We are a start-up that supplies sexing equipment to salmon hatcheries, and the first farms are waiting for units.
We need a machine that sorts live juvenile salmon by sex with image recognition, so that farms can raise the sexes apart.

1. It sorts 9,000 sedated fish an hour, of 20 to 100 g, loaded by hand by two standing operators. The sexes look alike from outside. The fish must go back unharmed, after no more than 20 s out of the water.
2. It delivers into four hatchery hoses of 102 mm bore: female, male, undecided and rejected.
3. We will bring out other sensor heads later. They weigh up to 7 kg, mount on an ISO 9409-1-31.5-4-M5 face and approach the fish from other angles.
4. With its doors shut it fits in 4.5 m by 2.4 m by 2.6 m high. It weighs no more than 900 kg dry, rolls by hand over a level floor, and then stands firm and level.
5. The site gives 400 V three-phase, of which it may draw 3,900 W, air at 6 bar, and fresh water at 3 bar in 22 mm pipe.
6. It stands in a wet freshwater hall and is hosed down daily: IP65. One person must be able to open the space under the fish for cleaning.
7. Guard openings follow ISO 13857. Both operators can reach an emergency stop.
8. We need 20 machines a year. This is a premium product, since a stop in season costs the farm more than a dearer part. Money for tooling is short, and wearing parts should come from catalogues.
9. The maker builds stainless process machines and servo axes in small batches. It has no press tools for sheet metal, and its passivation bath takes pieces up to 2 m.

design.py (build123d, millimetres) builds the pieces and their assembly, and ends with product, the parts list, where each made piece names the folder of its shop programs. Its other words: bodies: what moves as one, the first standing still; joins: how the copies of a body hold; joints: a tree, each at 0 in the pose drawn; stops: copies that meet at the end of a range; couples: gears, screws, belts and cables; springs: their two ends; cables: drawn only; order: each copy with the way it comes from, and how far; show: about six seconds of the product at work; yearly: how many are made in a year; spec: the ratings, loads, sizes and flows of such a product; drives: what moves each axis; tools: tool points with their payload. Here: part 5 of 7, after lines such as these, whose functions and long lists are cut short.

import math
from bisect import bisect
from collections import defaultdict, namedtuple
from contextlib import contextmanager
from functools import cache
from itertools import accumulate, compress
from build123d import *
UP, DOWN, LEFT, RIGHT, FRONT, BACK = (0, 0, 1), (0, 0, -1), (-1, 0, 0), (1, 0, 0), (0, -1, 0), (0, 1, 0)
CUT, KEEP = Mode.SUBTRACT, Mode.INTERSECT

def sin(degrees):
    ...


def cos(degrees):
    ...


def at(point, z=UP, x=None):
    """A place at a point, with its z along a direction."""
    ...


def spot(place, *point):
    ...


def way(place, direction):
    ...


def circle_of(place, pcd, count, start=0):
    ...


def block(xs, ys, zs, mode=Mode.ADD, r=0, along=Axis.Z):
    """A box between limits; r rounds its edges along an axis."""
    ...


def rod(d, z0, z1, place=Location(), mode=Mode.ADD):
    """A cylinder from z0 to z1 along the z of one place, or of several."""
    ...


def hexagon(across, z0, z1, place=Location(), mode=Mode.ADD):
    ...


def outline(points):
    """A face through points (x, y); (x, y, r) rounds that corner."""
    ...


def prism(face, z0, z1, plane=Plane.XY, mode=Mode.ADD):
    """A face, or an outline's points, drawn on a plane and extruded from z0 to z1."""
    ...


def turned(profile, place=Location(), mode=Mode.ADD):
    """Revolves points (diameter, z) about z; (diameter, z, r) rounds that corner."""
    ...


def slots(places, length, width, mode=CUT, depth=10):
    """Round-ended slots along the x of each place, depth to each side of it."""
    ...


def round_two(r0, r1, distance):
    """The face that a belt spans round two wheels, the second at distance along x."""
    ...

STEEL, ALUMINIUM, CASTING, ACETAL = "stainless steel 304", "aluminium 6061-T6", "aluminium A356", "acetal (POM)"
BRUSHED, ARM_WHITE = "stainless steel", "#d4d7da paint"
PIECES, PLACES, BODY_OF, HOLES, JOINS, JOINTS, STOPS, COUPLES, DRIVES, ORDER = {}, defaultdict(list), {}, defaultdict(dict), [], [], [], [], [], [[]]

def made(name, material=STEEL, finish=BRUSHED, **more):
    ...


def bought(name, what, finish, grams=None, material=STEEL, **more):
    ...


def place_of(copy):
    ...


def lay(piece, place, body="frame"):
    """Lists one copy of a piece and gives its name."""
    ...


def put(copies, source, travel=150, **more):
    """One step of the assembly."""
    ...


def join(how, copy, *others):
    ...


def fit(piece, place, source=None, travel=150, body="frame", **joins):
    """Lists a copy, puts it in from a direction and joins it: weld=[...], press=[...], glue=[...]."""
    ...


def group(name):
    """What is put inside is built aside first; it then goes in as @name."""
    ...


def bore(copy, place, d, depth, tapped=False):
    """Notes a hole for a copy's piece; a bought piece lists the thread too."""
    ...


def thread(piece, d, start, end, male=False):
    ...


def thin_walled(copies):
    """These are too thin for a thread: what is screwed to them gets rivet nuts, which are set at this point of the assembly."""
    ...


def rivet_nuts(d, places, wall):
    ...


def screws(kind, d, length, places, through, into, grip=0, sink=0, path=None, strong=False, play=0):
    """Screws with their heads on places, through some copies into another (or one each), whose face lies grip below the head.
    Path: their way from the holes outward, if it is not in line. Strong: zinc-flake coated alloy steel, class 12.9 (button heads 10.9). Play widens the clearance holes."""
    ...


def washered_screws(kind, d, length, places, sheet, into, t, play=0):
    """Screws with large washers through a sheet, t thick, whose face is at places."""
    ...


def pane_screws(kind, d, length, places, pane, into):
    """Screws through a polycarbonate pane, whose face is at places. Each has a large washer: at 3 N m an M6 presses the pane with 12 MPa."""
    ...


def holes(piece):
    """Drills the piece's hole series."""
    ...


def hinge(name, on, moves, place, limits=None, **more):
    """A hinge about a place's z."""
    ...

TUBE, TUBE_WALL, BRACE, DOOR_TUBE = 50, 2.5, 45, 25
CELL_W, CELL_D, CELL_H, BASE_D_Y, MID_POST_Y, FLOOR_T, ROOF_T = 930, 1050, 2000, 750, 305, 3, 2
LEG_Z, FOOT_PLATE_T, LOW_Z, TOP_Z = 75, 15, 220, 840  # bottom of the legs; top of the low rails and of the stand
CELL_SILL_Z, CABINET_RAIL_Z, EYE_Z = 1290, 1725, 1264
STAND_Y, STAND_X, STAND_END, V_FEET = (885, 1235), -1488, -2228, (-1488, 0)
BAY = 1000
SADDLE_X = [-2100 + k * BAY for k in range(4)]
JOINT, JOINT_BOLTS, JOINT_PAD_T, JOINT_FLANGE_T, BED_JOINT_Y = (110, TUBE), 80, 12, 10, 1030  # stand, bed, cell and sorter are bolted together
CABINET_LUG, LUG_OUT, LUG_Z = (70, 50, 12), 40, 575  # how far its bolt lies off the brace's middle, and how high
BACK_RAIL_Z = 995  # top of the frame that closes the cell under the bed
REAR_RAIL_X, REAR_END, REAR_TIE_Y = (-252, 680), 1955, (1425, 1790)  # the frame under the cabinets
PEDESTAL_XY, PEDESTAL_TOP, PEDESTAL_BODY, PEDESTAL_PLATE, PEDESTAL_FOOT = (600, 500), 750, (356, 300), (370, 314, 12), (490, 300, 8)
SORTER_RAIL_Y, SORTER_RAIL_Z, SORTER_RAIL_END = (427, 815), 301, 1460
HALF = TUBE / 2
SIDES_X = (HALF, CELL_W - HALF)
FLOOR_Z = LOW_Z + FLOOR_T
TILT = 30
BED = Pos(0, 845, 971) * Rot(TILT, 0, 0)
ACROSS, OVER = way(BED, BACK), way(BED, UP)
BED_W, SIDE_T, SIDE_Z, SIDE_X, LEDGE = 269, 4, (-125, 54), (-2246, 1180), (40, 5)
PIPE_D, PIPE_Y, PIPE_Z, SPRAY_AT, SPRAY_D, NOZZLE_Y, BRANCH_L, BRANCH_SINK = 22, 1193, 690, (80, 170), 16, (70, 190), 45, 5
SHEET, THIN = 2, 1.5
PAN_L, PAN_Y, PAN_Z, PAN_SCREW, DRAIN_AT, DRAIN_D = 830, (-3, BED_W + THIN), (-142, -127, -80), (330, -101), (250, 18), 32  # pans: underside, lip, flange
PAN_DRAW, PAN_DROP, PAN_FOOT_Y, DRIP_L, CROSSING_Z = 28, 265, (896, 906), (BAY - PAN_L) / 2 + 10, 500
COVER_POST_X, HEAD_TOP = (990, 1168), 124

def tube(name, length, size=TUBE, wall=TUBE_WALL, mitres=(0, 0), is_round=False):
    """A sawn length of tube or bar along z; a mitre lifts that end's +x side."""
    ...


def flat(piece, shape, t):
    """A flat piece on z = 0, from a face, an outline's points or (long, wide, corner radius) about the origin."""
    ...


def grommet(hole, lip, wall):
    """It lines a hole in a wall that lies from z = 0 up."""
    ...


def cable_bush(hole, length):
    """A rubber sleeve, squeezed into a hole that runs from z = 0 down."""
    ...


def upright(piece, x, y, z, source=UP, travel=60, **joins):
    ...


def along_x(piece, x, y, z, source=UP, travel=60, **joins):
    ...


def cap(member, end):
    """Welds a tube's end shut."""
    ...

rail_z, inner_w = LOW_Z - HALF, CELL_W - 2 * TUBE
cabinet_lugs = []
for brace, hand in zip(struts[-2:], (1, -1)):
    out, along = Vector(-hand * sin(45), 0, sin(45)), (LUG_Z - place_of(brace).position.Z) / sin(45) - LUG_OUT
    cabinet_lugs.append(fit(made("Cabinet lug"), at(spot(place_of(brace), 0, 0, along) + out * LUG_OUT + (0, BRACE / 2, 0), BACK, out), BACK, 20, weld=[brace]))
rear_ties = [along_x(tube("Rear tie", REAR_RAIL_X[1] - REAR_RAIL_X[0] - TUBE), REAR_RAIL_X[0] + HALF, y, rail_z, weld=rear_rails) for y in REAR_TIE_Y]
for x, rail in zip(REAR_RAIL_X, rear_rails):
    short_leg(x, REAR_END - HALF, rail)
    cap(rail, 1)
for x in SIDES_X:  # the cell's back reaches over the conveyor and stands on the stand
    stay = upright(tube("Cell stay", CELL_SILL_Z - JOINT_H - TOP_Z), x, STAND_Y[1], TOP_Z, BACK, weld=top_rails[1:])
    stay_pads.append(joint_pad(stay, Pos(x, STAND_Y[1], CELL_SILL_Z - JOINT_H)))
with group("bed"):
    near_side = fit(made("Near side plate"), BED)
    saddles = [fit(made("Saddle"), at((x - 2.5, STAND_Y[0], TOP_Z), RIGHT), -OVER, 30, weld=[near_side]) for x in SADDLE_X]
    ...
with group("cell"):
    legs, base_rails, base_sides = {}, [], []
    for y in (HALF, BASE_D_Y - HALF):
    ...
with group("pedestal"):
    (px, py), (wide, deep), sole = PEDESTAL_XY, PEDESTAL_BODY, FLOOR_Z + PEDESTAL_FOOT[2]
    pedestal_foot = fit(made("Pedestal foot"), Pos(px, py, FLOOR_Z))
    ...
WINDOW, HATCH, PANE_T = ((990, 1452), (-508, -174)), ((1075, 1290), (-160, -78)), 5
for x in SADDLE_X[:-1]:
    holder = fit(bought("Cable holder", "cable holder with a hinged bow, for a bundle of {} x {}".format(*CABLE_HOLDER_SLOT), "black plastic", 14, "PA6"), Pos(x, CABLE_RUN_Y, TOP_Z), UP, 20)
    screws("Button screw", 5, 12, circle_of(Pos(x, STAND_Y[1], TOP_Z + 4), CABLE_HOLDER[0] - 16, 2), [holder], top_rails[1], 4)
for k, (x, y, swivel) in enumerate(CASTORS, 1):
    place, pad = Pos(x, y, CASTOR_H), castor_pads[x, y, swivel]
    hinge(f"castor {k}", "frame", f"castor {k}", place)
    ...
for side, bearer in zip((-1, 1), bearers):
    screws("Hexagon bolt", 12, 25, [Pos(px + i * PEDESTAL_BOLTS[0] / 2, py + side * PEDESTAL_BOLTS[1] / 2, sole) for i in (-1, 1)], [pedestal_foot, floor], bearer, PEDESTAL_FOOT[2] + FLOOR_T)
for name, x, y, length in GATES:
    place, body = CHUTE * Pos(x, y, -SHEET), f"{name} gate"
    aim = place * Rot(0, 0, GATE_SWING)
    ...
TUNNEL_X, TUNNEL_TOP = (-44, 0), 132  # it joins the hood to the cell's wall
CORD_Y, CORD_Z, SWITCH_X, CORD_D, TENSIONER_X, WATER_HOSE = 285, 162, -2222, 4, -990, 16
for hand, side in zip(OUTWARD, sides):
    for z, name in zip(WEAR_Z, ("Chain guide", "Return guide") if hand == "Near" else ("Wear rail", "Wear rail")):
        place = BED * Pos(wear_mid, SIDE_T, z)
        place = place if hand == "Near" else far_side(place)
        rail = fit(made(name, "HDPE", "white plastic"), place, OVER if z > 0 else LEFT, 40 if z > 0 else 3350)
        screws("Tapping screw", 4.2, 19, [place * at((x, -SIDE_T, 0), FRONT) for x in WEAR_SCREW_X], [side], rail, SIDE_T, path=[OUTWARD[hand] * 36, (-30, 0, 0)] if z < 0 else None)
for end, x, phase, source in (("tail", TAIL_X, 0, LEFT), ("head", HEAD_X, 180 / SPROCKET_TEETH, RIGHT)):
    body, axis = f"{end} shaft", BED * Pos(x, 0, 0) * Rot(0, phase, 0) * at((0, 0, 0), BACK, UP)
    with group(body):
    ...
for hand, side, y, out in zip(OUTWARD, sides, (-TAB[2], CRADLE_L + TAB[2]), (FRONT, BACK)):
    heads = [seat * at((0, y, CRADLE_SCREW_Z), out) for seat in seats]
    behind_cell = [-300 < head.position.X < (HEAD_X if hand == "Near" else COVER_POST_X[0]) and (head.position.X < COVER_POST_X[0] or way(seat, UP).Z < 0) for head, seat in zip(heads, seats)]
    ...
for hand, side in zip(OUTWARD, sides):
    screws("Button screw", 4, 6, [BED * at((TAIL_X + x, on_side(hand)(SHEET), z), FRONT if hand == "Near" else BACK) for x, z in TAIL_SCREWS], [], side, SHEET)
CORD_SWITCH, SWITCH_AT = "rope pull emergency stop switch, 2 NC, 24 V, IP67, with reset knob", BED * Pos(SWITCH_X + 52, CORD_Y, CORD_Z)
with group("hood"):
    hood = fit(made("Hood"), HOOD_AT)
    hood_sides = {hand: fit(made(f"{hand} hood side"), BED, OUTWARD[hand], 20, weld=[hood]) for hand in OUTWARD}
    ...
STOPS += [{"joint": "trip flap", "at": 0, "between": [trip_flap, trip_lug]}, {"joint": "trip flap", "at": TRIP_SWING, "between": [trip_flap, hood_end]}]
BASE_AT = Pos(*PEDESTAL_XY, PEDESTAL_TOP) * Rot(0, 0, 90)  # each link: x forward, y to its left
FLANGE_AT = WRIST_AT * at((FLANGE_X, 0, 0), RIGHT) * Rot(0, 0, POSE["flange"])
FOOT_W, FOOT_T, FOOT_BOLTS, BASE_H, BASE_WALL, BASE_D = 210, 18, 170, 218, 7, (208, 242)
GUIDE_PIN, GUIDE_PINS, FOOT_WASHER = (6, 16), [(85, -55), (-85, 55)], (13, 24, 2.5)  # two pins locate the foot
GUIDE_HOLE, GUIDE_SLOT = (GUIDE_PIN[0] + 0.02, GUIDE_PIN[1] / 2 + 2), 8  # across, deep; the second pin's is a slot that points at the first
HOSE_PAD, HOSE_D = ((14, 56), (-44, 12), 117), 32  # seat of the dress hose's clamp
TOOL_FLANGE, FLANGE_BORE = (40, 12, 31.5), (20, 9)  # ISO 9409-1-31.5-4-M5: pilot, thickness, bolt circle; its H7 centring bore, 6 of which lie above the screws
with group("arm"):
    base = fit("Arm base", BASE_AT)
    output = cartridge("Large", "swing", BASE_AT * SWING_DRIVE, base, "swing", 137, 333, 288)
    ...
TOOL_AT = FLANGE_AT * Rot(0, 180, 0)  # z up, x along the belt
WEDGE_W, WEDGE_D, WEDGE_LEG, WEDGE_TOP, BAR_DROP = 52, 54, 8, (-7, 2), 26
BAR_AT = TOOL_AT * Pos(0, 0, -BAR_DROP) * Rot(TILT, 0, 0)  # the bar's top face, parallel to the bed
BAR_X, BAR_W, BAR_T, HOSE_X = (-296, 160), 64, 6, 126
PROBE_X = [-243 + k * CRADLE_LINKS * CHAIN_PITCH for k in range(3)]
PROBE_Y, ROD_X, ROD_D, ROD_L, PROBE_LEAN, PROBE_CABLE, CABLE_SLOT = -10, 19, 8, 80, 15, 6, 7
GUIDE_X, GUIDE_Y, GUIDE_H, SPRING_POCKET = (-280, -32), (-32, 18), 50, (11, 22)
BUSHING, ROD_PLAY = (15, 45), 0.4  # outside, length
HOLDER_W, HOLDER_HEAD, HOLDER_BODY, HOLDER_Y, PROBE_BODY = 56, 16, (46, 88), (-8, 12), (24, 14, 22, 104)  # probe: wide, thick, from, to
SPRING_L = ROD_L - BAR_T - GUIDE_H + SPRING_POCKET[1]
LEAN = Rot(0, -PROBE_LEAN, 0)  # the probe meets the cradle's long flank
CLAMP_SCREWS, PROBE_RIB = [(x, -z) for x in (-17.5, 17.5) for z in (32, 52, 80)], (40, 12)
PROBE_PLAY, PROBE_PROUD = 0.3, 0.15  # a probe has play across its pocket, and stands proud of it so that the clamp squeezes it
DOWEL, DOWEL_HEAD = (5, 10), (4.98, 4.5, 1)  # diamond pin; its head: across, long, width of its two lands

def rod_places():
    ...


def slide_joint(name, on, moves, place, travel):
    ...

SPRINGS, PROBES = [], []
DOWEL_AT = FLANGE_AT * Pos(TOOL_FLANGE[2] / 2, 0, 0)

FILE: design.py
with group("arm and tool"):
    put("@arm", None)
    with group("wedge"):
        wedge = fit(made("Tool wedge", ALUMINIUM, "aluminium"), TOOL_AT, body="tool")
        bore(wedge, DOWEL_AT * Rot(180, 0, 0), 4.99, 9)
        fit(bought("Dowel", "diamond locating pin {} x {}, head {} x {} with lands of {}, stainless".format(*DOWEL, *DOWEL_HEAD), BRUSHED), DOWEL_AT * Pos(0, 0, -DOWEL_HEAD[1]), UP, 15, "tool", press=[wedge])
    put("@wedge", DOWN, 15)
    screws("Cap screw", 5, 12, circle_of(FLANGE_AT * Pos(0, 0, -WEDGE_TOP[0]), TOOL_FLANGE[2], 4, 45), [wedge], tool_flange, -WEDGE_TOP[0])
    with group("probe bar"):
        guide = fit(made("Probe guide", ACETAL, "#b4b9bd plastic"), BAR_AT * Pos(0, 0, -BAR_T), body="tool")
        bushing = bought("Ball bushing", "linear ball bearing {} x {} x {}, stainless, with wipers and food-grade grease".format(ROD_D, *BUSHING), BRUSHED, 31, "stainless steel 420")
        for place in rod_places()[::2]:
            fit(bushing, place_of(guide) * place * Pos(0, 0, -BUSHING[1]), OVER, BUSHING[1] + 5, "tool", press=[guide])
        bar = fit(made("Probe bar", ALUMINIUM, "aluminium"), BAR_AT, OVER, 20, "tool")
        screws("Cap screw", 5, 20, [BAR_AT * Pos(x + 44, 10, 0) for x in PROBE_X[:2]] + [BAR_AT * Pos(x, 10, 0) for x in (GUIDE_X[0] + 10, GUIDE_X[1] - 10)], [bar], guide, BAR_T)
        socket = fit(bought("Hose socket", f"two-part end socket for {HOSE_D} mm slit dress hose", "black plastic", 70, "PA6"), BAR_AT * Pos(HOSE_X, 0, 0), OVER, 20, "tool")
        screws("Cap screw", 4, 12, circle_of(BAR_AT * at((HOSE_X, 0, -BAR_T), DOWN), 53, 2), [bar], socket, BAR_T)
        fit(bought("Hose bush", f"slit rubber cable sleeve for a hole of {HOSE_D - 4}, {BAR_T} long", "black rubber", None, "rubber EPDM"), BAR_AT * at((HOSE_X, 0, -BAR_T), DOWN), -OVER, 10, "tool", press=[bar])
        thread(bought("Guide rod", f"shoulder screw ISO 7379, {ROD_D} x {ROD_L}, M6, stainless, hardened and ground", BRUSHED, None, "stainless steel 420"), 6, (0, 0, -ROD_L), (0, 0, -ROD_L - 9), True)
        for k, x in enumerate(PROBE_X, 1):
            body, top = f"probe {k}", BAR_AT * Pos(x, PROBE_Y, -ROD_L)
            fit(bought("Probe cable bush", f"slit rubber cable sleeve for a hole of {PROBE_CABLE + 4}, {BAR_T} long", "black rubber", None, "rubber EPDM"), BAR_AT * Pos(x, PROBE_Y, 0), OVER, 10, "tool", press=[bar])
            with group(body):
                holder = fit(made("Probe holder", ALUMINIUM, "aluminium"), top, body=body)
                fit(bought("Probe", "linear ultrasound probe, 15 MHz, 128 elements, waterproof, with its cable and a plug 28 across", "#8f9398 plastic", 45, "ABS"), top * LEAN, -ACROSS, 20, body)
                clamp = fit(made("Probe clamp", ALUMINIUM, "aluminium"), top * LEAN * at((0, HOLDER_Y[0], 0), FRONT), -ACROSS, 10, body)
                screws("Cap screw", 4, 12, [place_of(clamp) * Pos(*p, 3) for p in CLAMP_SCREWS], [clamp], holder, 3 + PROBE_PROUD)
            seats = [top * Pos(side * ROD_X, 0, 0) for side in (-1, 1)]
            spring = fit(made("Probe spring"), seats[1], -OVER, 30, "tool")
            put(f"@{body}", -OVER, 30)
            rods = put([lay("Guide rod", seat * Pos(0, 0, ROD_L), body) for seat in seats], OVER, ROD_L + 12)
            for seat in seats:
                bore(holder, seat, 6, 11, True)
            SPRINGS.append({"copy": spring, "from": [body, seats[1].position], "to": ["tool", spot(seats[1], 0, 0, SPRING_L)]})
            slide_joint(body, "tool", body, top, ROD_L - BAR_T - GUIDE_H)
            STOPS += [{"joint": body, "at": 0, "between": [rods[0], bar]}, {"joint": body, "at": ROD_L - BAR_T - GUIDE_H, "between": [holder, guide]}]
            PROBES.append((body, top))
    put("@probe bar", -OVER, 20)
    screws("Cap screw", 4, 12, [BAR_AT * at((side * (WEDGE_W - WEDGE_LEG) / 2, y, -BAR_T), DOWN) for side in (-1, 1) for y in (-20, 6)], [bar], wedge, BAR_T)
bore(base, BASE_AT * Pos(*GUIDE_PINS[0]) * Rot(180, 0, 0), *GUIDE_HOLE)
for point in GUIDE_PINS:
    place = BASE_AT * Pos(*point)
    bore(pedestal_top, place, GUIDE_PIN[0] - 0.01, PEDESTAL_PLATE[2] + 2)
    fit(bought("Guide pin", "ISO2338 {}x{}".format(*GUIDE_PIN), BRUSHED), place * Pos(0, 0, -GUIDE_PIN[1] / 2), UP, GUIDE_PIN[1], press=[pedestal_top])
put("@arm and tool", UP, 100)
for side in (-1, 1):
    places = [BASE_AT * Pos(x, side * FOOT_BOLTS / 2, FOOT_T) for x in (-FOOT_BOLTS / 2, FOOT_BOLTS / 2)]
    put([lay(bought("Foot washer", "ISO7089 M12", BRUSHED), place) for place in places], UP, 5)
    screws("Hexagon bolt", 12, 35, [place * Pos(0, 0, FOOT_WASHER[2]) for place in places], [base], pedestal_top, FOOT_T + FOOT_WASHER[2], path=[(0, 0, 37), (-100 * side, 0, 0)])


# ---------------------------------------------------------------- glazing, door and roof

DOOR_X, DOOR_Z, DOOR_BARS_Z, HINGE_Z, HINGE_AXIS, DOOR_OPEN, HANDLE_Z, HANDLE_L = (53, 877), (227, 1946), (807, 1370), (518, 1458, 1797), (880, -9), 110, 1088, 116
APRON_Z, GLASS_LOW, TOWER_XY, DOME_XY, POST_HOLE = (1157, 1464), 175, (89, 100), (840, 100), 10
CORNER_TOP, CORNER_SCREW_Z = 1270, (1226, 1256)  # apron and corner plates end under 4 mm off the ledge, which ISO 13857 allows next to the cradles
PANEL_ARM_Z, PANEL_TUBE_X, PANEL_AT, PANEL_SIZE, SCREEN = 1891, -168, (-200, 215, 1490), (380, 130, 392), (279, 230)
PANEL_FLANGE = [(43, 0), (98, 0), (98, 9), (96, 10), (64, 10), (64, 31), (62, 32), (48.4, 32), (48.4, 6), (43, 6)]
STOP_Z, STOP_GLAND_AT, LOCK_Z, ARMATURE_T = 971, at((0, 0, 13), FRONT), HANDLE_Z + 110, 5
SWITCH_PLUG_AT, SWITCH_PLUG_L = Pos(16, 0, 39), 52  # on the safety hinge


def make_roof():
    return flat("Roof", (CELL_W, CELL_D, 4), ROOF_T)


def by_the_bed(y, z, *r):
    return (*tuple(spot(BED, 0, y, z))[1:], *r)


def side_glazing(piece, low, high):
    """The pane runs back to its corner post, and from there close round the bed, so that only the tunnel or the head's cover leads in."""
    edge, ledge = BASE_D_Y + DOOR_TUBE, SIDE_Z[1] + 6
    shoulder = by_the_bed((edge - BED.position.Y + ledge * sin(TILT)) / cos(TILT), ledge, 6)
    return flat(piece, [(2, GLASS_LOW, 6), (edge, GLASS_LOW, 6), *low, shoulder, by_the_bed(-2, ledge, 6), *high, (CELL_D, CELL_H - 2, 6), (2, CELL_H - 2, 6)], PANE_T)


def up_to_the_back(z):
    return by_the_bed((CELL_D - BED.position.Y + z * sin(TILT)) / cos(TILT), z, 3)


def make_left_glazing():
    top = TUNNEL_TOP + 4
    return side_glazing("Left glazing", [], [by_the_bed(-2, top, 6), by_the_bed(BED_W + 2, top, 6), up_to_the_back(SIDE_Z[1] + 6)])


def make_right_glazing():
    edge, start, (low, high) = BASE_D_Y + DOOR_TUBE, SORTER_RAIL_Y[0] - JOINT[0] / 2 - 8, (SORTER_RAIL_Z + side * (HALF + 3) for side in (-1, 1))
    slot = [(edge, low, 6), (start, low, 8), (start, high, 8), (edge, high, 6)]  # the sorter's bearer stands behind it
    return side_glazing("Right glazing", slot, [by_the_bed(-2, HEAD_TOP - SHEET, 6), up_to_the_back(HEAD_TOP - SHEET)])


def make_lower_glazing():  # closes the cell's back under the bed
    corner = (CELL_W - TUBE - 3, SORTER_RAIL_Z + HALF + 3)
    return flat("Lower glazing", [(2, FLOOR_Z + 2, 6), (corner[0], FLOOR_Z + 2, 6), (*corner, 8), (CELL_W - 2, corner[1], 6), (CELL_W - 2, BACK_RAIL_Z, 6), (2, BACK_RAIL_Z, 6)], PANE_T)


def make_rear_glazing():
    return flat("Rear glazing", (CELL_W, CELL_H - 2 - APRON_Z[1], 6), PANE_T)


def make_rear_apron():
    """Its x runs from the cell's middle to the left. It drops in between the stay arms, down to the bed's far ledge, and is notched for the spray post."""
    half, (low, top), post = CELL_W / 2 - TUBE - 2, APRON_Z, CELL_W / 2 - SPRAY_AT[0]
    return flat("Rear apron", [(-half, top), (-half, low), (post - 18, low), (post - 18, low + 35), (post + 18, low + 35), (post + 18, low), (half, low), (half, top)], SHEET)


def make_corner_plate():  # shuts the way under a rear post; its x runs outward from the post's middle
    inner, outer = -HALF - 1, HALF + PANE_T
    return flat("Corner plate", [(inner, APRON_Z[0]), (outer, APRON_Z[0]), (outer, CORNER_TOP, 3), (inner, CORNER_TOP, 3)], SHEET)


def make_post_cable_bush():
    return cable_bush(POST_HOLE, TUBE)


def post_cable_bush(place, post, *way_in):
    """It lines the way of a cable through both walls of a post."""
    piece = bought("Post cable bush", f"rubber cable sleeve for a hole of {POST_HOLE}, {TUBE} long", "black rubber", None, "rubber EPDM")
    join("press", put(lay(piece, place), None, path=[way(place, UP) * (TUBE + 10), *way_in]), post)
    bore(post, place, POST_HOLE, TUBE)


def make_door_pane():
    return flat("Door pane", (DOOR_X[1] - DOOR_X[0], DOOR_Z[1] - DOOR_Z[0], 4), PANE_T)


def make_fixed_leaf(kind):
    with BuildPart() as leaf:
        block((3, 28), (-9, 9), (-39, 39), r=3)
        rod(16, -39, 39)
        rod(6, -48, 48)
        prism([*[(spot(Rot(0, 0, DOOR_OPEN), -r, 1, 0).X, spot(Rot(0, 0, DOOR_OPEN), -r, 1, 0).Y) for r in (10, 15)], (10, -8), (4, -5)], -12, 12)  # stop
        if kind == "Switch":  # its M12 plug
            turned([(0, 0), (12, 0), (12, 8), (14.5, 8), (14.5, 20), (12, 20), (12, 22), (14, 22), (13, 42), (8, SWITCH_PLUG_L), (0, SWITCH_PLUG_L)], SWITCH_PLUG_AT)
        holes(f"{kind} fixed leaf")
    return leaf.part


def make_door_leaf(kind):
    with BuildPart() as leaf:
        block((-24, -9), (1, 9), (-50, 50))
        for side in (-1, 1):
            block((-10, 0), (1, 8), (side * 39.1, side * 50))
            rod(16, side * 39.1, side * 50)
        rod(6.1, -48.5, 48.5, mode=CUT)
        holes(f"{kind} door leaf")
    return leaf.part


def make_door_handle():
    half = HANDLE_L / 2
    with BuildPart() as handle:
        prism([(-half - 11, 0), (-half - 11, 42, 14), (half + 11, 42, 14), (half + 11, 0), (half - 11, 0), (half - 11, 30, 8), (11 - half, 30, 8), (11 - half, 0)], -11, 11, Plane.YZ)
        holes("Door handle")
    return handle.part


def make_door_lock():
    with BuildPart() as lock:
        block((0, 26), (0, 30), (-40, 40))
        holes("Door lock")
    return lock.part


def make_lock_armature():  # the stainless door isn't magnetic
    with BuildPart() as armature:
        block((-11, 11), (-40, 40), (0, ARMATURE_T))
        holes("Lock armature")
    return armature.part


def make_tower_base():
    with BuildPart() as base:
        turned([(12, 0), (64, 0), (64, 10), (26, 26), (12, 26)])
        turned([(12, 84), (24, 84), (34, 99), (58, 99), (58, 194), (12, 194)])
        turned([(0, 293), (60, 293), (60, 307), (65, 309), (65, 313), (0, 313)])
        holes("Tower base")
    return base.part


def make_tower_pole():
    with BuildPart() as pole:
        rod(18, 26, 84)
        rod(12, 26, 84, mode=CUT)
    return pole.part


def make_tower_lens(colour):
    low = 194 if colour == "Green" else 243.5
    with BuildPart() as lens:
        turned([(52, low), (58, low), (60, low + 3), (60, low + 46.5), (58, low + 49.5), (52, low + 49.5)])
    return lens.part


def make_antenna():
    with BuildPart() as dome:
        turned([(10, 0), (79, 0), (79, 42), (100, 42), (96, 108, 40), (0, 108), (0, 30), (10, 30)])
        with Locations((0, 0, 101)), PolarLocations(35, 16):
            Box(14, 3, 14, mode=CUT)  # flutes in the crown
        holes("Antenna")
    return dome.part


def make_panel_flange():
    with BuildPart() as flange:
        turned(PANEL_FLANGE)
        holes("Panel flange")
    return flange.part


def make_panel_elbow():
    """Its corner is the origin; one socket looks along +x, the other down."""
    with BuildPart() as elbow:
        with BuildLine(Plane.XZ) as path:
            FilletPolyline((105, 0), (0, 0), (0, -103), radius=42)
        with BuildSketch(Plane.YZ.offset(105)):
            Circle(29.5)
            Circle(21.5, mode=CUT)
        sweep(path=path.line)
        rod(48.3, 60, 105, [at((0, 0, 0), RIGHT)], CUT)
        rod(48.3, 60, 103, [at((0, 0, 0), DOWN)], CUT)
        for side in (-1, 1):
            block((side * 27, side * 35), (-9, 9), (-90, -48), r=3, along=Axis.X)  # bosses
        block((48, 90), (-9, 9), (-34, -27), r=3)
        holes("Panel elbow")
    return elbow.part


def make_panel_case():
    (wide, deep, high), tube_x = PANEL_SIZE, PANEL_TUBE_X - PANEL_AT[0]
    with BuildPart() as case:
        block((-wide / 2, wide / 2), (0, deep), (-high / 2, high / 2), r=8, along=Axis.Y)
        fillet(case.faces().sort_by(Axis.Y)[0].edges(), 3)
        prism(panel_front(), -4, 1, Plane.XZ, CUT)
        block((16 - wide / 2, wide / 2 - 16), (40, deep - 3), (4 - high / 2, high / 2 - 4), CUT)
        rod(40, high / 2 - 9, high, Pos(tube_x, MID_POST_Y - PANEL_AT[1]), CUT)
        turned([(0, -3), (30, -3), (30, 5), (24, 7), (24, 10, 2), (0, 10)], at((BUTTON_AT[0], 1, BUTTON_AT[1]), FRONT))
        block(PORT_COVER[0], (0, 4), PORT_COVER[1], r=1.5, along=Axis.Y)  # cover of the service port
        holes("Panel case")
    return case.part


def panel_front():
    half, high = PANEL_SIZE[0] / 2 - 11, PANEL_SIZE[2] / 2 - 11
    with BuildSketch() as front:
        Rectangle(2 * half, 2 * high)
        with Locations((half + 235, 30), (-half - 235, 30)):
            Circle(250, mode=CUT)  # hand grips
        with Locations((0, high)):
            Rectangle(25, 20, mode=CUT)  # status light
    return front.sketch


SCREEN_AT, BUTTON_AT, PORT_COVER = (0, 8), (119, -145), ((-142, -94), (-151, -130))


def make_panel_bezel():
    with BuildPart() as bezel:
        prism(panel_front(), -4, -1, Plane.XZ)
        block((-SCREEN[0] / 2, SCREEN[0] / 2), (0, 5), (SCREEN_AT[1] - SCREEN[1] / 2, SCREEN_AT[1] + SCREEN[1] / 2), CUT)
        rod(30, -9, 9, at((BUTTON_AT[0], 1, BUTTON_AT[1]), FRONT), CUT)
        block(PORT_COVER[0], (0, 5), PORT_COVER[1], CUT, 1.5, Axis.Y)
    return bezel.part


def make_panel_screen():
    with BuildPart() as screen:
        block((-SCREEN[0] / 2, SCREEN[0] / 2), (1.5, 4), (SCREEN_AT[1] - SCREEN[1] / 2, SCREEN_AT[1] + SCREEN[1] / 2))
    return screen.part


def make_panel_coupling():
    with BuildPart() as ring:
        turned([(40, 0), (69, 0), (69, 18), (62, 22), (48.3, 22), (48.3, 3), (40, 3)])
        holes("Panel coupling")
    return ring.part


def stop_seam():
    """The base's side of the seam, which arches into the lid."""
    return outline([(-70, 0), (70, 0), (70, 22), (62, 22), (40, 30, 60), (-40, 30, 60), (-62, 22), (-70, 22)])


def make_stop_base():
    with BuildPart() as base:
        block((-34, 34), (-63, 63), (0, 46), r=8)
        prism(stop_seam(), -40, 40, Plane.YZ, KEEP)
        hexagon(22, 63, 71, STOP_GLAND_AT)
        turned([(0, 71), (25, 71), (25, 90, 2), (20, 90), (20, 84), (0, 84)], STOP_GLAND_AT)
        holes("Stop base")
    return base.part


def make_stop_lid():
    with BuildPart() as lid:
        block((-34, 34), (-63, 63), (0, 46), r=8)
        fillet(lid.faces().sort_by(Axis.Z)[-1].edges(), 4)
        prism(stop_seam(), -40, 40, Plane.YZ, CUT)
        turned([(0, 46), (30, 46), (30, 55, 2), (24, 55), (24, 57, 1), (0, 57)], Pos(0, 24))  # reset button
        holes("Stop lid")
    return lid.part


def make_stop_button():
    with BuildPart() as button:
        turned([(0, 46), (38, 46), (38, 52), (28, 54), (28, 62), (38, 66), (36, 90, 4), (0, 90)], Pos(0, -12))
    return button.part


# ---------------------------------------------------------------- cabinets (their insides

# Each enclosure: its back on z = 0, its door toward +z; wide, high, deep.
Cabinet = namedtuple("Cabinet", "place wide high deep")
CABINET_Y = STAND_Y[1] + BRACE / 2 + CABINET_LUG[2]
CABINET = {"Main": Cabinet(at((210, CABINET_Y, LOW_Z + 540), BACK, LEFT), 1040, 1080, 560), "Upper": Cabinet(at((315, CABINET_Y, LOW_Z + 1080 + 237), BACK, LEFT), 700, 474, 400),
           "Side": Cabinet(at((CELL_W + PANE_T, 580, 1476), RIGHT), 600, 612, 249)}
CABINET_WALL, CABINET_RIM, CABINET_DOOR, STUD = 1.5, 22, 21, 15
STUD_PLAY = 1.4  # wide holes in the mounting plates, under large washers, take up the scatter of the enclosures' welded studs
# Each door hangs on lift-off hinges at its +x edge, and quarter-turn locks at the other draw it onto its gasket.
KNUCKLE, KNUCKLE_OUT, KNUCKLE_PIN, CABINET_OPEN, LOCK_IN, CAM = (16, 47), 10, (8, 26), 100, 40, (28, 18, 3)
KNUCKLE_Y, LOCK_Y = {"Main": (-415, 0, 415), "Upper": (-150, 150), "Side": (-200, 200)}, {"Main": (-400, 0, 400), "Upper": (0,), "Side": (-180, 180)}
ISOLATOR_AT = at((CABINET["Main"].wide / 2, 380, STUD + 3 + 45), RIGHT)
JUNCTION_AT, JUNCTION = (1060, 280, 1178), (156, 120, 203, 237)  # wide, deep, high at the front and at the back
FEED_AT, HOSE_AT, RISER, COOLER_PORT = (JUNCTION_AT[0], JUNCTION_AT[1] - 60, 1087), (600, 1250), (560, 1560), (110, 85)
WALL_GROMMET = {"Riser": (60, 2 * CABINET_WALL), "Junction": (30, 5 + CABINET_WALL)}  # hole, wall
# The dress hose ends outside the side cabinet, in a fitting that grips it and drains it into the cell; only the three cables go on, through a split seal
# The wall's hole passes a probe's plug beside the other two cables
HOSE_WALL_AT, HOSE_WALL_HOLE, HOSE_FLANGE, HOSE_STOP, HOSE_GRIP = at((CELL_W + PANE_T, *HOSE_AT), LEFT), 36, (68, 12, 56), 24, 18  # flange: across, thick, bolt circle
HOSE_SEAL, SEAL_WAYS = (42, 12), circle_of(Location(), 14, 3, 30)
# Bought units on the mounting plates: what, finish, grams, size, cabinet, places.
Unit = namedtuple("Unit", "what finish grams size cabinet places")
UNITS = {"Arm controller": Unit("six-axis servo controller, 400 V 2 kW, with a 24 V logic supply of its own, brake outputs, safe torque off and safe axis and zone limits", "dark grey paint", 24000, (440, 260, 440), "Main", [(-190, -330)]),
         "Isolator": Unit("main isolator with residual-current breaker, worked from its side, 4 poles, 400 V 16 A 30 mA", "light grey plastic", 900, (110, 90, 80), "Main", [(380, 380)]),
         "Breaker": Unit("circuit breaker, 3 poles, 400 V 10 A", "light grey plastic", 350, (54, 90, 75), "Main", [(230, 380), (120, 380), (10, 380)]),
         "Contactor": Unit("safety contactor, 3 poles, 400 V 12 A, coil 24 V", "grey plastic", 380, (45, 80, 90), "Main", [(230, 180), (120, 180)]),
         "Power supply": Unit("power supply 400 V to 24 V, 40 A, 960 W", "aluminium", 1900, (110, 130, 130), "Main", [(380, 180)]),
         "Fuse module": Unit("electronic fuse, 24 V 40 A, 12 channels set from 2 to 16 A, feed terminals for 16 mm2", "grey plastic", 330, (130, 90, 75), "Main", [(-140, 380)]),
         "Earth bar": Unit("earth terminal bar, 10 ways", "brass", 240, (150, 40, 30), "Main", [(-360, 380)]),
         "Safety relay": Unit("two-channel safety relay, 24 V, with manual reset", "yellow plastic", 250, (45, 100, 115), "Main", [(10, 180)]),
         "Logic controller": Unit("PLC, 24 V, 16 inputs, 16 outputs, encoder input, Ethernet", "grey plastic", 600, (150, 100, 75), "Main", [(-220, 180)]),
         "Inverter": Unit("inverter 400 V 0.37 kW 1.3 A, with safe torque off", "dark grey plastic", 1100, (72, 140, 130), "Main", [(330, -120)]),
         "Computer": Unit("industrial computer with graphics processor, 24 V 350 W", "black paint", 7000, (330, 240, 190), "Upper", [(-80, 0)]),
         "Network switch": Unit("gigabit switch, 8 ports, 24 V 6 W", "grey paint", 450, (50, 130, 100), "Upper", [(220, 0)]),
         "Front end": Unit("ultrasound front end, 128 channels, 24 V 15 W, Ethernet", "aluminium", 1100, (110, 220, 60), "Side", [(-170, 30), (0, 30), (170, 30)])}


def make_enclosure(name):
    _, wide, high, deep = CABINET[name]
    with BuildPart() as box:
        block((-wide / 2, wide / 2), (-high / 2, high / 2), (0, deep), r=4)
        block((CABINET_WALL - wide / 2, wide / 2 - CABINET_WALL), (CABINET_WALL - high / 2, high / 2 - CABINET_WALL), (CABINET_WALL, deep - 4), CUT, 2.5)
        block((CABINET_RIM - wide / 2, wide / 2 - CABINET_RIM), (CABINET_RIM - high / 2, high / 2 - CABINET_RIM), (deep - 5, deep), CUT)
        rod(16, CABINET_WALL, STUD, corners_of(name, 50))
        if name == "Main":  # blind nuts for the stand's lugs
            rod(18, CABINET_WALL, STUD - 1, [Pos(*tuple(spot(CABINET[name].place.inverse(), *place_of(lug).position))[:2]) for lug in cabinet_lugs])
        for place in knuckles(name):
            rod(KNUCKLE[0], -KNUCKLE[1], 0, place)
            rod(KNUCKLE_PIN[0], 0, KNUCKLE_PIN[1], place)
            prism([(-KNUCKLE_OUT - 1, -5), (0, -5), (0, 5), (-KNUCKLE_OUT - 1, 5)], -KNUCKLE[1], 0, Plane(place))
            stop = Plane(place * Rot(0, 0, CABINET_OPEN))
            prism([(5, -14), (10, -14), (10, -9), (5, -9)], -6, 12, stop)
            prism([(5, -14), (10, -14), (10, -9), (6, 0), (0, 0)], -10, -1, stop)
        rod(6, 0, 14, earth_stud(name))
        holes(f"{name} enclosure")
    return box.part


def earth_stud(name, on_door=False):
    _, wide, high, deep = CABINET[name]
    return at((wide / 2 - 80, high / 2 - 260, CABINET_DOOR - CABINET_WALL), DOWN) if on_door else at((wide / 2 - CABINET_WALL, high / 2 - 120, deep - 70), LEFT)


def knuckles(name, on_door=False):
    """Places on the door's axis; z runs up, and y toward the cabinet's back."""
    _, wide, _, deep = CABINET[name]
    return [at((wide / 2 + KNUCKLE_OUT, y, deep * (not on_door) - KNUCKLE_OUT), BACK) for y in KNUCKLE_Y[name]]


def locks(name):
    return [Pos(LOCK_IN - CABINET[name].wide / 2, y) for y in LOCK_Y[name]]


def corners_of(name, inset, z=0):
    _, wide, high, _ = CABINET[name]
    return [Pos(i * (wide / 2 - inset), j * (high / 2 - inset), z) for i in (-1, 1) for j in (-1, 1)]


def make_enclosure_door(name):
    _, wide, high, _ = CABINET[name]

    def inset(by, zs, mode=Mode.ADD, r=0):
        block((1 + by - wide / 2, wide / 2 - 1 - by), (3 + by - high / 2, high / 2 - 3 - by), zs, mode, r)

    with BuildPart() as door:
        inset(0, (4, CABINET_DOOR), r=4)
        inset(3, (0, 4))  # gasket
        inset(CABINET_WALL, (4 + CABINET_WALL, CABINET_DOOR - CABINET_WALL), CUT, 2.5)
        inset(16, (0, 4 + CABINET_WALL), CUT)
        for place in knuckles(name, True):
            rod(KNUCKLE[0], 0, KNUCKLE[1], place)
            prism([(-5, 0), (5, 0), (5, -26, 6), (-KNUCKLE_OUT - 2, -26), (-KNUCKLE_OUT - 2, -16), (-5, -16)], 0, KNUCKLE[1], Plane(place))
            rod(KNUCKLE_PIN[0] + 0.2, 0, KNUCKLE_PIN[1] + 2, place, CUT)
        rod(20, 2, CABINET_DOOR, locks(name))
        rod(28, CABINET_DOOR, CABINET_DOOR + 4, locks(name))
        rod(12.2, 0, CABINET_DOOR + 4, locks(name), CUT)
        rod(16, CABINET_DOOR - 1, CABINET_DOOR + 4, locks(name), CUT)
        rod(6, 0, 14, earth_stud(name, True))
        holes(f"{name} enclosure door")
    return door.part


def make_lock_cam():
    """It lies behind the enclosure's rim; a square key turns it."""
    long, wide, t = CAM
    with BuildPart() as cam:
        prism(Rot(0, 0, 180) * round_two(wide / 2, wide / 2 - 2, long - wide / 2 + 2), -4 - t, -4)
        turned([(0, -4), (16, -4), (16, 1.9), (12, 1.9), (12, CABINET_DOOR - 0.9), (15.6, CABINET_DOOR - 0.9), (15.6, CABINET_DOOR), (0, CABINET_DOOR)])
        block((-4, 4), (-4, 4), (CABINET_DOOR, CABINET_DOOR + 4))
    return cam.part


def make_mounting_plate(name):
    return flat(f"{name} mounting plate", (CABINET[name].wide - 70, CABINET[name].high - 70, 5), 3)


def make_unit(name):
    wide, high, deep = UNITS[name].size
    with BuildPart() as unit:
        block((-wide / 2, wide / 2), (-high / 2, high / 2), (0, deep), r=3)
        block((-wide / 2 + 4, wide / 2 - 4), (-high / 2 - 16, high / 2 + 16), (0, 3), r=3)
        for side in (-1, 1):  # terminals
            block((4 - wide / 2, wide / 2 - 4), (side * high / 2, side * (high / 2 - 14)), (deep - 14, deep), CUT)
        holes(name)
    return unit.part


def make_isolator_handle():
    """It stands on the cabinet's side wall; its shaft runs in to the isolator."""
    with BuildPart() as handle:
        block((-33, 33), (-33, 33), (0, 12), r=6)
        rod(44, 12, 20)
        block((-30, 30), (-7, 7), (20, 40), r=5)
        block((-3, 3), (-3, 3), (UNITS["Isolator"].places[0][0] + UNITS["Isolator"].size[0] / 2 - ISOLATOR_AT.position.X, 0))
        holes("Isolator handle")
    return handle.part


def make_cabinet_cooler():
    with BuildPart() as cooler:
        block((-210, 210), (-170, 170), (0, 110), r=10)
        rod(COOLER_PORT[0], 0, 12, [Pos(0, side * COOLER_PORT[1]) for side in (-1, 1)], CUT)  # the cabinet's air, in and out
        slots([Pos(x, y, 110) for x in (-95, 95) for y in range(-140, 141, 20)], 160, 8, depth=4)  # the room's air
        holes("Cabinet cooler")
    return cooler.part


def make_wall_grommet(name):
    hole, wall = WALL_GROMMET[name]
    return grommet(hole, hole + 4, wall)


def wall_grommet(name, place, walls, path):
    """Lines a hole through walls that lie from place along its z."""
    hole, wall = WALL_GROMMET[name]
    for copy in walls:
        bore(copy, place * Pos(0, 0, wall), hole, wall)
    piece = bought(f"{name} wall grommet", f"sealing grommet for a hole of {hole} in a wall of {wall:g}", "black rubber", None, "rubber EPDM")
    join("press", put(lay(piece, place), None, path=path), walls[0])


def make_hose_fitting():  # its two halves are drawn as one, without the ribs that lock in the hose's grooves
    (flange, t, _), (seat, deep), end = HOSE_FLANGE, HOSE_SEAL, HOSE_STOP + HOSE_GRIP
    with BuildPart() as fitting:
        turned([(seat, 0), (flange, 0), (flange, t), (seat + 8, t), (seat + 8, end, 2), (HOSE_D, end), (HOSE_D, HOSE_STOP), (HOSE_D - 6, HOSE_STOP), (HOSE_D - 6, deep), (seat, deep)])
        rod(8, 0, flange, at((0, 0, (deep + HOSE_STOP) / 2), BACK), CUT)  # drain, at the bottom
        holes("Hose fitting")
    return fitting.part


def make_hose_seal():
    across_it, deep = HOSE_SEAL
    with BuildPart() as seal:
        rod(across_it + 0.4, -0.5, deep + 1)  # the fitting squeezes it against the wall and round the cables
        rod(PROBE_CABLE, -0.5, deep + 1, SEAL_WAYS, CUT)
    return seal.part


def make_junction_box():
    wide, deep, front, back = JUNCTION
    with BuildPart() as box:
        prism([(0, 0), (-deep, 0, 5), (-deep, front, 5), (0, back)], -wide / 2, wide / 2, Plane.YZ)
        prism([(-5, 2), (2 - deep, 2), (2 - deep, front - 2), (-5, back - 4)], 2 - wide / 2, wide / 2 - 2, Plane.YZ, CUT)
        block((-wide / 2, wide / 2), (13 - deep, 14 - deep), (0, back), CUT)  # the lid's joint
        prism([(12 - deep, 0.6), (15 - deep, 0.6), (15 - deep, front + 3), (12 - deep, front + 2.2)], 0.6 - wide / 2, wide / 2 - 0.6, Plane.YZ)
        block((2 - wide / 2, wide / 2 - 2), (11 - deep, 16 - deep), (2, front + 1), CUT)
        holes("Junction box")
    return box.part


def make_junction_gland():
    with BuildPart() as gland:
        hexagon(30, -9, 0)
        turned([(0, -9), (28, -9), (28, -20), (32, -20), (32, -30), (26, -33), (0, -33)])
        rod(21, -33, 0, mode=CUT)
    return gland.part


ENCLOSURES = {}
for name, (place, wide, high, deep) in CABINET.items():
    ENCLOSURES[name] = lay(bought(f"{name} enclosure", f"stainless enclosure {wide} x {high} x {deep}, IP66, with its hinge pins", BRUSHED), place)

TOWER, TOWER_AT, DOME_AT = "signal tower, red and green LED, 24 V 4 W, on a pole", Pos(*TOWER_XY, CELL_H + ROOF_T), Pos(*DOME_XY, CELL_H + ROOF_T)

with group("roof"):
    roof = fit(made("Roof"), Pos(CELL_W / 2, CELL_D / 2, CELL_H))
    for place in (TOWER_AT, DOME_AT):
        fit(bought("Hood grommet", "grommet for a hole of 10 in 2 mm sheet", "black rubber", None, "rubber EPDM"), place * Pos(0, 0, -ROOF_T), UP, 10, press=[roof])
    tower, *_ = put([lay(bought(name, TOWER, finish, grams, "PC"), TOWER_AT) for name, finish, grams in (("Tower base", "#4b4f55 plastic", 220), ("Tower pole", "aluminium", 30), ("Green tower lens", "#20d050 plastic", 60), ("Red tower lens", "#b01020 plastic", 60))], UP, 20)
    antenna = fit(bought("Antenna", "dome antenna, LTE and Wi-Fi, IP67", "white plastic", 260, "ASA"), DOME_AT, UP, 20)
    for place, unit, pcd in ((TOWER_AT, tower, 46), (DOME_AT, antenna, 56)):
        screws("Button screw", 4, 10, circle_of(place * at((0, 0, -ROOF_T), DOWN), pcd, 2, 90), [roof], unit, ROOF_T)
        bore(roof, place, 10, ROOF_T)
        bore(unit, place * Rot(180, 0, 0), 14, 3)  # room for the grommet
put("@roof", UP, 30)
for rail, x in zip(roof_sides, SIDES_X):
    screws("Button screw", 6, 12, [Pos(x, y, CELL_H + ROOF_T) for y in (80, CELL_D / 2, CELL_D - 80)], [roof], rail, ROOF_T)

GLASS_SCREW_Z, BACK_SCREW_X = (330, 740, 1150, 1560, 1970), (120, 465, 810)
lower_glass = fit(made("Lower glazing", "PC", "clear"), at((0, BASE_D_Y, 0), FRONT), FRONT, 40)
for member, points in (*((rail, [(x, place_of(rail).position.Z + 2) for x in BACK_SCREW_X]) for rail in back_rails), *((post, [(x, z) for z in (480, 820)]) for post, x in zip(corner_posts, (CORNER_X[0] + 3, CORNER_X[1] - 3)))):
    pane_screws("Hexagon bolt", 6, 20, [at((x, BASE_D_Y - PANE_T, z), FRONT) for x, z in points], lower_glass, member)
glazing = []
for k, (hand, x, out) in enumerate((("Left", -PANE_T, LEFT), ("Right", CELL_W + PANE_T, RIGHT))):
    glass = put(lay(made(f"{hand} glazing", "PC", "clear"), at((min(x, CELL_W), 0, 0), RIGHT)), None, path=[*[OVER * 80] * (hand == "Left"), (0, -CELL_D - 20, 0)])
    for member, points in ((front_posts[k], [(HALF, z) for z in GLASS_SCREW_Z]), (mid_posts[k], [(MID_POST_Y, z) for z in (*GLASS_SCREW_Z[:2], 1120)]), (roof_sides[k], [(y, CELL_H - HALF) for y in (520, 940)]), (sills[k], [(940, CELL_SILL_Z + HALF)]),
                           (corner_posts[k], [(CORNER_Y - 2, z) for z in ((350, 680, 940, 1180), (356, 900, 1130))[k]]), (base_sides[k], [(y, rail_z) for y in (340, 660)])):
        pane_screws("Button screw", 6, 20, [at((x, y, z), out) for y, z in points], glass, member)
    glazing.append(glass)
CONDUIT_X, CONDUIT_Y, CONDUIT_CLIP_Z, CONDUIT_D = 862, 730, 1825, 28.5  # corrugated conduit NW 23: its five cables fill 33% of its bore
clip = put(lay(bought("Conduit clip", f"clip for conduit NW 23, {CONDUIT_D} outside, on a stand-off with an M6 thread", "#3c4046 plastic", 14, "PA6"), Pos(CONDUIT_X, CONDUIT_Y, CONDUIT_CLIP_Z)), None, path=[(-150, 0, 0), (0, -CELL_D, 0)])
pane_screws("Button screw", 6, 20, [at((CELL_W + PANE_T, CONDUIT_Y, CONDUIT_CLIP_Z), RIGHT)], glazing[1], clip)
apron = put(lay(made("Rear apron"), at((CELL_W / 2, CELL_D, 0), BACK, LEFT)), None, path=[ACROSS * 10, (0, 0, 900)])
rear_glass = fit(made("Rear glazing", "PC", "clear"), at((CELL_W / 2, CELL_D, (APRON_Z[1] + CELL_H - 2) / 2), BACK), BACK, 20)
for post, x in zip(rear_posts, SIDES_X):
    pane_screws("Button screw", 6, 20, [at((x, CELL_D + PANE_T, z), BACK) for z in (1500, 1730, 1960)], rear_glass, post)
screws("Button screw", 6, 12, [at((x, CELL_D + SHEET, CELL_SILL_Z + HALF), BACK) for x in BACK_SCREW_X], [apron], rear_sill, SHEET)
for post, x, (y, face, out) in zip(rear_posts, SIDES_X, ((CELL_D, BACK, LEFT), (CELL_D + SHEET, FRONT, RIGHT))):
    corner = put(lay(made("Corner plate"), at((x, y, 0), face, out)), None, path=[(0, 0, 18), (0, 8, 0), Vector(out) * -5, (0, 80, 0), Vector(out) * -85, (0, 0, 900)])
    screws("Button screw", 6, 12, [at((x, CELL_D + SHEET, z), BACK) for z in CORNER_SCREW_Z], [corner], post, SHEET)
thread(bought("Eye bolt", "eye bolt M6, stainless", BRUSHED), 6, (0, 0, 0), (0, 0, -12), True)
EYE_AT = at((0, CELL_D - HALF, EYE_Z), LEFT)
rivet_nuts(6, [EYE_AT], rear_posts[0])
fit("Eye bolt", EYE_AT, LEFT, 20)
bore(glazing[0], EYE_AT * Pos(0, 0, PANE_T), 22, PANE_T)
CORD = (spot(SWITCH_AT, 162, 0, 0), spot(EYE_AT, 0, 0, 28))
taut = (CORD[1] - CORD[0]).normalized()
for end, along in zip(CORD, (taut, -taut)):
    fit(bought("Cord grip", f"rope grip with thimble for a pull cord of {CORD_D}", "red plastic", 15, "zinc"), at(end + along * 5, along), along, 40)
TENSIONER_AT = at(CORD[0] + taut * (TENSIONER_X - CORD[0].X), taut)
fit(bought("Cord tensioner", f"rope tensioner for a pull cord of {CORD_D}, 100 mm of travel", "yellow plastic", 40, "PA6"), TENSIONER_AT, UP, 40)

WALL_AT = at((-PANE_T, MID_POST_Y, PANEL_ARM_Z), LEFT)
bore(glazing[0], WALL_AT, POST_HOLE + 4, PANE_T)
post_cable_bush(at((TUBE, MID_POST_Y, PANEL_ARM_Z), RIGHT), mid_posts[0], (0, -CELL_D, 0))
with group("panel arm"):
    flange = fit(made("Panel flange"), WALL_AT)
    arm_tube = fit(tube("Panel arm", -PANEL_TUBE_X - PANE_T - 6 - 60, 48.3, 2.6, is_round=True), WALL_AT * Pos(0, 0, 6), LEFT, 40, weld=[flange])
    elbow_fitting = fit(bought("Panel elbow", "support arm elbow 90 degrees, for 48.3 tube, stainless", "polished stainless steel", 900), Pos(PANEL_TUBE_X, MID_POST_Y, PANEL_ARM_Z), LEFT, 55, weld=[arm_tube])
put("@panel arm", LEFT, 30)
screws("Button screw", 6, 25, [WALL_AT * Pos(0, y, 10) for y in (-40, 40)], [flange, glazing[0]], mid_posts[0], 10 + PANE_T)
panel_top = PANEL_AT[2] + PANEL_SIZE[2] / 2
drop_tube = upright(tube("Panel tube", PANEL_ARM_Z - 60 - panel_top - 3, 48.3, 5, is_round=True), PANEL_TUBE_X, MID_POST_Y, panel_top + 3, DOWN, 55)
screws("Button screw", 5, 12, [at((PANEL_TUBE_X - 30, MID_POST_Y, PANEL_ARM_Z - 78), LEFT)], [elbow_fitting], drop_tube, 30 - 48.3 / 2, 12)
PANEL, COUPLING_AT = "touch panel computer, 15 inch, 24 V 35 W, IP65, with reset button", Pos(PANEL_TUBE_X, MID_POST_Y, panel_top)
with group("panel"):
    case, bezel, screen = put([lay(bought(name, PANEL, finish, grams, "aluminium"), Pos(*PANEL_AT)) for name, finish, grams in (("Panel case", "#dcdddd paint", 6500), ("Panel bezel", "#aab2bb paint", 500), ("Panel screen", "white plastic", 450))], None)
    join("glue", case, bezel, screen)
    coupling = fit(bought("Panel coupling", "panel coupling for 48.3 tube", "#d8303a paint", 110, "aluminium"), COUPLING_AT, UP, 20)
    screws("Cap screw", 4, 12, circle_of(COUPLING_AT * Pos(0, 0, 8), 59, 4, 45), [coupling], case, 8, 7.5)
put("@panel", DOWN, 30)
screws("Button screw", 5, 12, [COUPLING_AT * at((0, 30, 12), BACK)], [coupling], drop_tube, 30 - 48.3 / 2, 11)
STOP, STOP_AT = "emergency stop station, 2 NC, 24 V, 38 mm head, with reset button, IP66", at((-PANE_T, MID_POST_Y, STOP_Z), LEFT, FRONT)
stop_base, stop_lid, _ = put([lay(bought(name, STOP, finish, grams, "PC"), STOP_AT) for name, finish, grams in (("Stop base", "black plastic", 110), ("Stop lid", "#d5d7d6 plastic", 70), ("Stop button", "#e8402a plastic", 40))], LEFT, 20)
screws("Cap screw", 5, 60, [STOP_AT * Pos(0, y, 46) for y in (-48, 48)], [stop_lid, stop_base, glazing[0]], mid_posts[0], 46 + PANE_T)

for name, (place, wide, high, deep) in CABINET.items():
    box, out = put(ENCLOSURES[name], way(place, UP), 60), way(place, UP)
    if name == "Main":
        for tie, y in zip(rear_ties, REAR_TIE_Y):
            screws("Hexagon bolt", 6, 20, [Pos(x, y, LOW_Z + CABINET_WALL) for x in (-180, 610)], [box], tie, CABINET_WALL)
        for lug in cabinet_lugs:
            screws("Hexagon bolt", 10, 20, [place_of(lug) * Rot(180, 0, 0)], [lug], box, CABINET_LUG[2], path=[(0, -100, 0), (-30, 0, 0)])
    elif name == "Upper":
        screws("Tapping screw", 4.2, 13, [Pos(x, y, place.position.Z - high / 2 + CABINET_WALL) for x in (20, 610) for y in (1450, 1600)], [box], ENCLOSURES["Main"], CABINET_WALL, path=[(0, 0, 120), out * deep])
        wall_grommet("Riser", Pos(*RISER, place.position.Z - high / 2 - CABINET_WALL), [box, ENCLOSURES["Main"]], [(0, 0, 120), out * deep])
    else:
        for rail, z in ((sills[1], CELL_SILL_Z + HALF), (cabinet_rail, CABINET_RAIL_Z)):
            screws("Button screw", 6, 20, [at((CELL_W + PANE_T + CABINET_WALL, y, z), RIGHT) for y in (400, 780)], [box, glazing[1]], rail, CABINET_WALL + PANE_T)
        JUNCTION_IS, gland_at = "stainless junction box with sloping top and a conduit gland, IP69", Pos(*FEED_AT[:2], JUNCTION_AT[2])
        junction, _ = put([lay(bought("Junction box", JUNCTION_IS, BRUSHED), Pos(*JUNCTION_AT)), lay(bought("Junction gland", JUNCTION_IS, "grey plastic", 20, "PA6"), gland_at)], FRONT, 20)
        bore(junction, gland_at * Pos(0, 0, 2), 21, 2)
        screws("Button screw", 4, 6, [at((JUNCTION_AT[0] + x, JUNCTION_AT[1] + CABINET_WALL, JUNCTION_AT[2] + z), BACK) for x, z in ((-40, 50), (50, 180))], [box], junction, CABINET_WALL, path=[(0, 40, 0), (300, 0, 0)])
        wall_grommet("Junction", at((JUNCTION_AT[0], JUNCTION_AT[1] - 5, JUNCTION_AT[2] + 110), BACK), [box, junction], [(0, 40, 0), (300, 0, 0)])
        with group("hose fitting"):
            fitting = fit(bought("Hose fitting", f"two-part flanged wall fitting for {HOSE_D} mm slit dress hose, with strain relief and drain, IP66", "black plastic", 45, "PA6"), HOSE_WALL_AT)
            fit(bought("Hose seal", f"split sealing insert for three cables of {PROBE_CABLE}, IP66", "black rubber", None, "rubber EPDM"), HOSE_WALL_AT, RIGHT, 20, press=[fitting])
        put("@hose fitting", None, path=[(-90, 0, 0), (0, -CELL_D, 0)])
        bore(glazing[1], HOSE_WALL_AT * Pos(0, 0, PANE_T), HOSE_FLANGE[0] + 4, PANE_T)
        bore(box, HOSE_WALL_AT, HOSE_WALL_HOLE, CABINET_WALL)
        screws("Button screw", 4, 10, circle_of(HOSE_WALL_AT * at((0, 0, -CABINET_WALL), DOWN), HOSE_FLANGE[2], 4, 45), [box], fitting, CABINET_WALL)
    panel = fit(made(f"{name} mounting plate", "galvanised steel DX51D", "zinc steel"), place * Pos(0, 0, STUD), out, deep)
    thin_walled([panel])
    washered_screws("Button screw", 6, 12, [place * corner for corner in corners_of(name, 50, STUD + 3)], panel, box, 3, STUD_PLAY)
    for piece, unit in UNITS.items():
        for x, y in unit.places if unit.cabinet == name else ():
            seat = place * Pos(x, y, STUD + 3)
            copy = fit(bought(piece, unit.what, unit.finish, unit.grams, "ABS" if "plastic" in unit.finish else "aluminium"), seat, out, deep)
            screws("Button screw", 5, 12, [seat * Pos(i * (unit.size[0] / 2 - 14), j * (unit.size[1] / 2 + 9), 3) for i, j in (((-1, -1), (1, 1), (-1, 1), (1, -1)) if unit.grams > 5000 else ((-1, -1), (1, 1)))], [copy], panel, 3)
    if name == "Main":
        face = place * ISOLATOR_AT
        handle = fit(bought("Isolator handle", "lockable handle with shaft for the main isolator, IP66", "red plastic", 190, "PA6"), face, way(face, UP), 100)
        bore(box, face, 12, CABINET_WALL)
        screws("Tapping screw", 4.2, 19, [face * Pos(24 * side, 24 * side, 12) for side in (1, -1)], [handle], box, 12)
    body, shut, DOOR_IS = f"{name.lower()} door", place * Pos(0, 0, deep), f"door for stainless enclosure {wide} x {high}, with foam gasket, lift-off hinges and quarter-turn locks"
    turns = [f"{name.lower()} lock {k}" for k, _ in enumerate(LOCK_Y[name], 1)]
    with group(body):
        lid, *cams = put([lay(bought(f"{name} enclosure door", DOOR_IS, BRUSHED), shut, body), *(lay(bought(f"{name} lock cam", DOOR_IS, BRUSHED), shut * seat, turn) for seat, turn in zip(locks(name), turns))], None)
        if name == "Upper":
            face = shut * Pos(0, 0, CABINET_DOOR)
            cooler = fit(bought("Cabinet cooler", "air to air heat exchanger with two fans, 24 V 40 W, 30 W a degree, IP66", BRUSHED, 6500), face, out, 20, body)
            for side in (-1, 1):
                bore(lid, face * Pos(0, side * COOLER_PORT[1]), COOLER_PORT[0], CABINET_WALL)
            screws("Button screw", 4, 10, [face * at((x, y, -CABINET_WALL), DOWN) for x in (-190, 190) for y in (-150, 150)], [lid], cooler, CABINET_WALL)
    put(f"@{body}", None, path=[(0, 0, KNUCKLE_PIN[1] + 2), way(place, RIGHT) * 14, out * 40])
    hinge(body, "frame", body, place * knuckles(name)[0], (0, CABINET_OPEN), holds_by="hand", lifts_off=True, after=dict.fromkeys(turns, 90))
    STOPS += [{"joint": body, "at": angle, "between": [lid, box]} for angle in (0, CABINET_OPEN)]
    for cam, turn in zip(cams, turns):
        hinge(turn, body, turn, place_of(cam), holds_by=[cam, lid])

lock = fit(bought("Door lock", "magnetic guard lock with sensor, 24 V 5 W, 500 N", "black plastic", 240, "zinc"), Pos(TUBE, PANE_T + DOOR_TUBE + ARMATURE_T, LOCK_Z), RIGHT, 30)
screws("Cap screw", 5, 35, [place_of(lock) * at((26, 7, z), RIGHT) for z in (-28, 28)], [lock], front_posts[0], 26)
with group("door"):
    bar_y, stile_x = PANE_T + DOOR_TUBE / 2, (DOOR_X[0] + DOOR_TUBE / 2, DOOR_X[1] - DOOR_TUBE / 2)
    stile_z, stile_l = DOOR_Z[0] + 2, DOOR_Z[1] - DOOR_Z[0] - 4  # between its caps
    stiles = [upright(tube("Handle stile", stile_l, DOOR_TUBE), stile_x[0], bar_y, stile_z, None, body="door")]
    bars_z = (DOOR_Z[0] + DOOR_TUBE / 2, *DOOR_BARS_Z, DOOR_Z[1] - DOOR_TUBE / 2)
    bars = [along_x(tube("Door bar", stile_x[1] - stile_x[0] - DOOR_TUBE, DOOR_TUBE), stile_x[0] + DOOR_TUBE / 2, bar_y, z, RIGHT, 30, body="door", weld=stiles) for z in bars_z]
    stiles.append(upright(tube("Hinge stile", stile_l, DOOR_TUBE), stile_x[1], bar_y, stile_z, RIGHT, 30, body="door", weld=bars))
    for stile in stiles:
        cap(stile, 0), cap(stile, 1)
    thin_walled(stiles + bars)
    place = at((stile_x[0], PANE_T + DOOR_TUBE, LOCK_Z), BACK)
    armature = fit(bought("Lock armature", "armature plate for the magnetic guard lock, nickel-plated", "nickel", None, "steel"), place, BACK, 10, "door")
    screws("Button screw", 5, 12, [place * Pos(0, y, ARMATURE_T - 3) for y in (-28, 28)], [armature], stiles[0], ARMATURE_T - 3, 10)
    door_pane = fit(made("Door pane", "PC", "clear"), at((sum(DOOR_X) / 2, PANE_T, sum(DOOR_Z) / 2), FRONT), FRONT, 20, "door")
    for member, points in (*((stile, [(x, 260 + 330.5 * k) for k in range(6)]) for stile, x in zip(stiles, stile_x)), *((bar, [(sum(DOOR_X) / 2, z)]) for bar, z in zip(bars, bars_z))):
        pane_screws("Hexagon bolt", 6, 20, [at((x, 0, z), FRONT) for x, z in points], door_pane, member)
    handle = fit(bought("Door handle", f"bridge handle, {HANDLE_L} centres", "black plastic", 60, "PA6"), at((stile_x[0], 0, HANDLE_Z), FRONT), FRONT, 20, "door")
    screws("Button screw", 6, 25, [at((stile_x[0], -8, HANDLE_Z + side * HANDLE_L / 2), FRONT) for side in (-1, 1)], [handle, door_pane], stiles[0], 8 + PANE_T, 11)
    HINGES, leaves = {"Plain": "hinge with stop at 110 degrees", "Switch": "safety hinge switch, 2 NC, 24 V, with M12 plug and stop at 110 degrees"}, []
    for z, kind in zip(HINGE_Z, ("Plain", "Switch", "Plain")):
        place = Pos(*HINGE_AXIS, z)
        leaves.append(put([lay(bought(f"{kind} fixed leaf", HINGES[kind], "#b5bac2 paint", 190, "zinc"), place), lay(bought(f"{kind} door leaf", HINGES[kind], "#b5bac2 paint", 90, "zinc"), place, "door")], FRONT, 20))
        screws("Button screw", 6, 25, [place * at((stile_x[1] - HINGE_AXIS[0], 1, d), FRONT) for d in (-28, 28)], [leaves[-1][1], door_pane], stiles[1], 8 + PANE_T)
put("@door", FRONT, 80)
for fixed, _ in leaves:
    screws("Button screw", 6, 25, [place_of(fixed) * at((19, -5, d), FRONT) for d in (-24, 24)], [fixed], front_posts[1], 14, 11)
hinge("door", "frame", "door", Pos(*HINGE_AXIS, HINGE_Z[1]), (0, DOOR_OPEN), holds_by="hand")  # while the machine runs the lock's magnet holds it shut
STOPS += [{"joint": "door", "at": 0, "between": [armature, lock]}, {"joint": "door", "at": DOOR_OPEN, "between": leaves[1][::-1]}]

# The belly pans go into the finished machine, by the way that they come out for cleaning.
for x in SADDLE_X[:0:-1]:
    place = BED * Pos(x - BAY / 2, 0, 0)
    with group(f"pan at {x}"):
        belly_pan = fit(made("Belly pan"), place)
        for end, out in ((-PAN_L / 2 - THIN, LEFT), (PAN_L / 2, RIGHT)):
            fit(made("Belly pan end"), place * at((end, 0, 0), RIGHT), out, 10, weld=[belly_pan])
        fit(tube("Drain stub", 40, DRAIN_D, 1.5, is_round=True), place * at((*DRAIN_AT, PAN_Z[0]), DOWN), -OVER, 10, weld=[belly_pan])
    put(f"@pan at {x}", None, path=[ACROSS * PAN_DRAW, (0, -4, -PAN_DROP), (STAND_END - x, 0, 0)])
    screws("Button screw", 5, 8, [place * at((side * PAN_SCREW[0], PAN_Y[1], PAN_SCREW[1]), BACK) for side in (-1, 1)], [belly_pan], far_side_plate, THIN, path=[ACROSS * 30, -OVER * 60, ACROSS * 10, (STAND_END - x, 0, 0)])
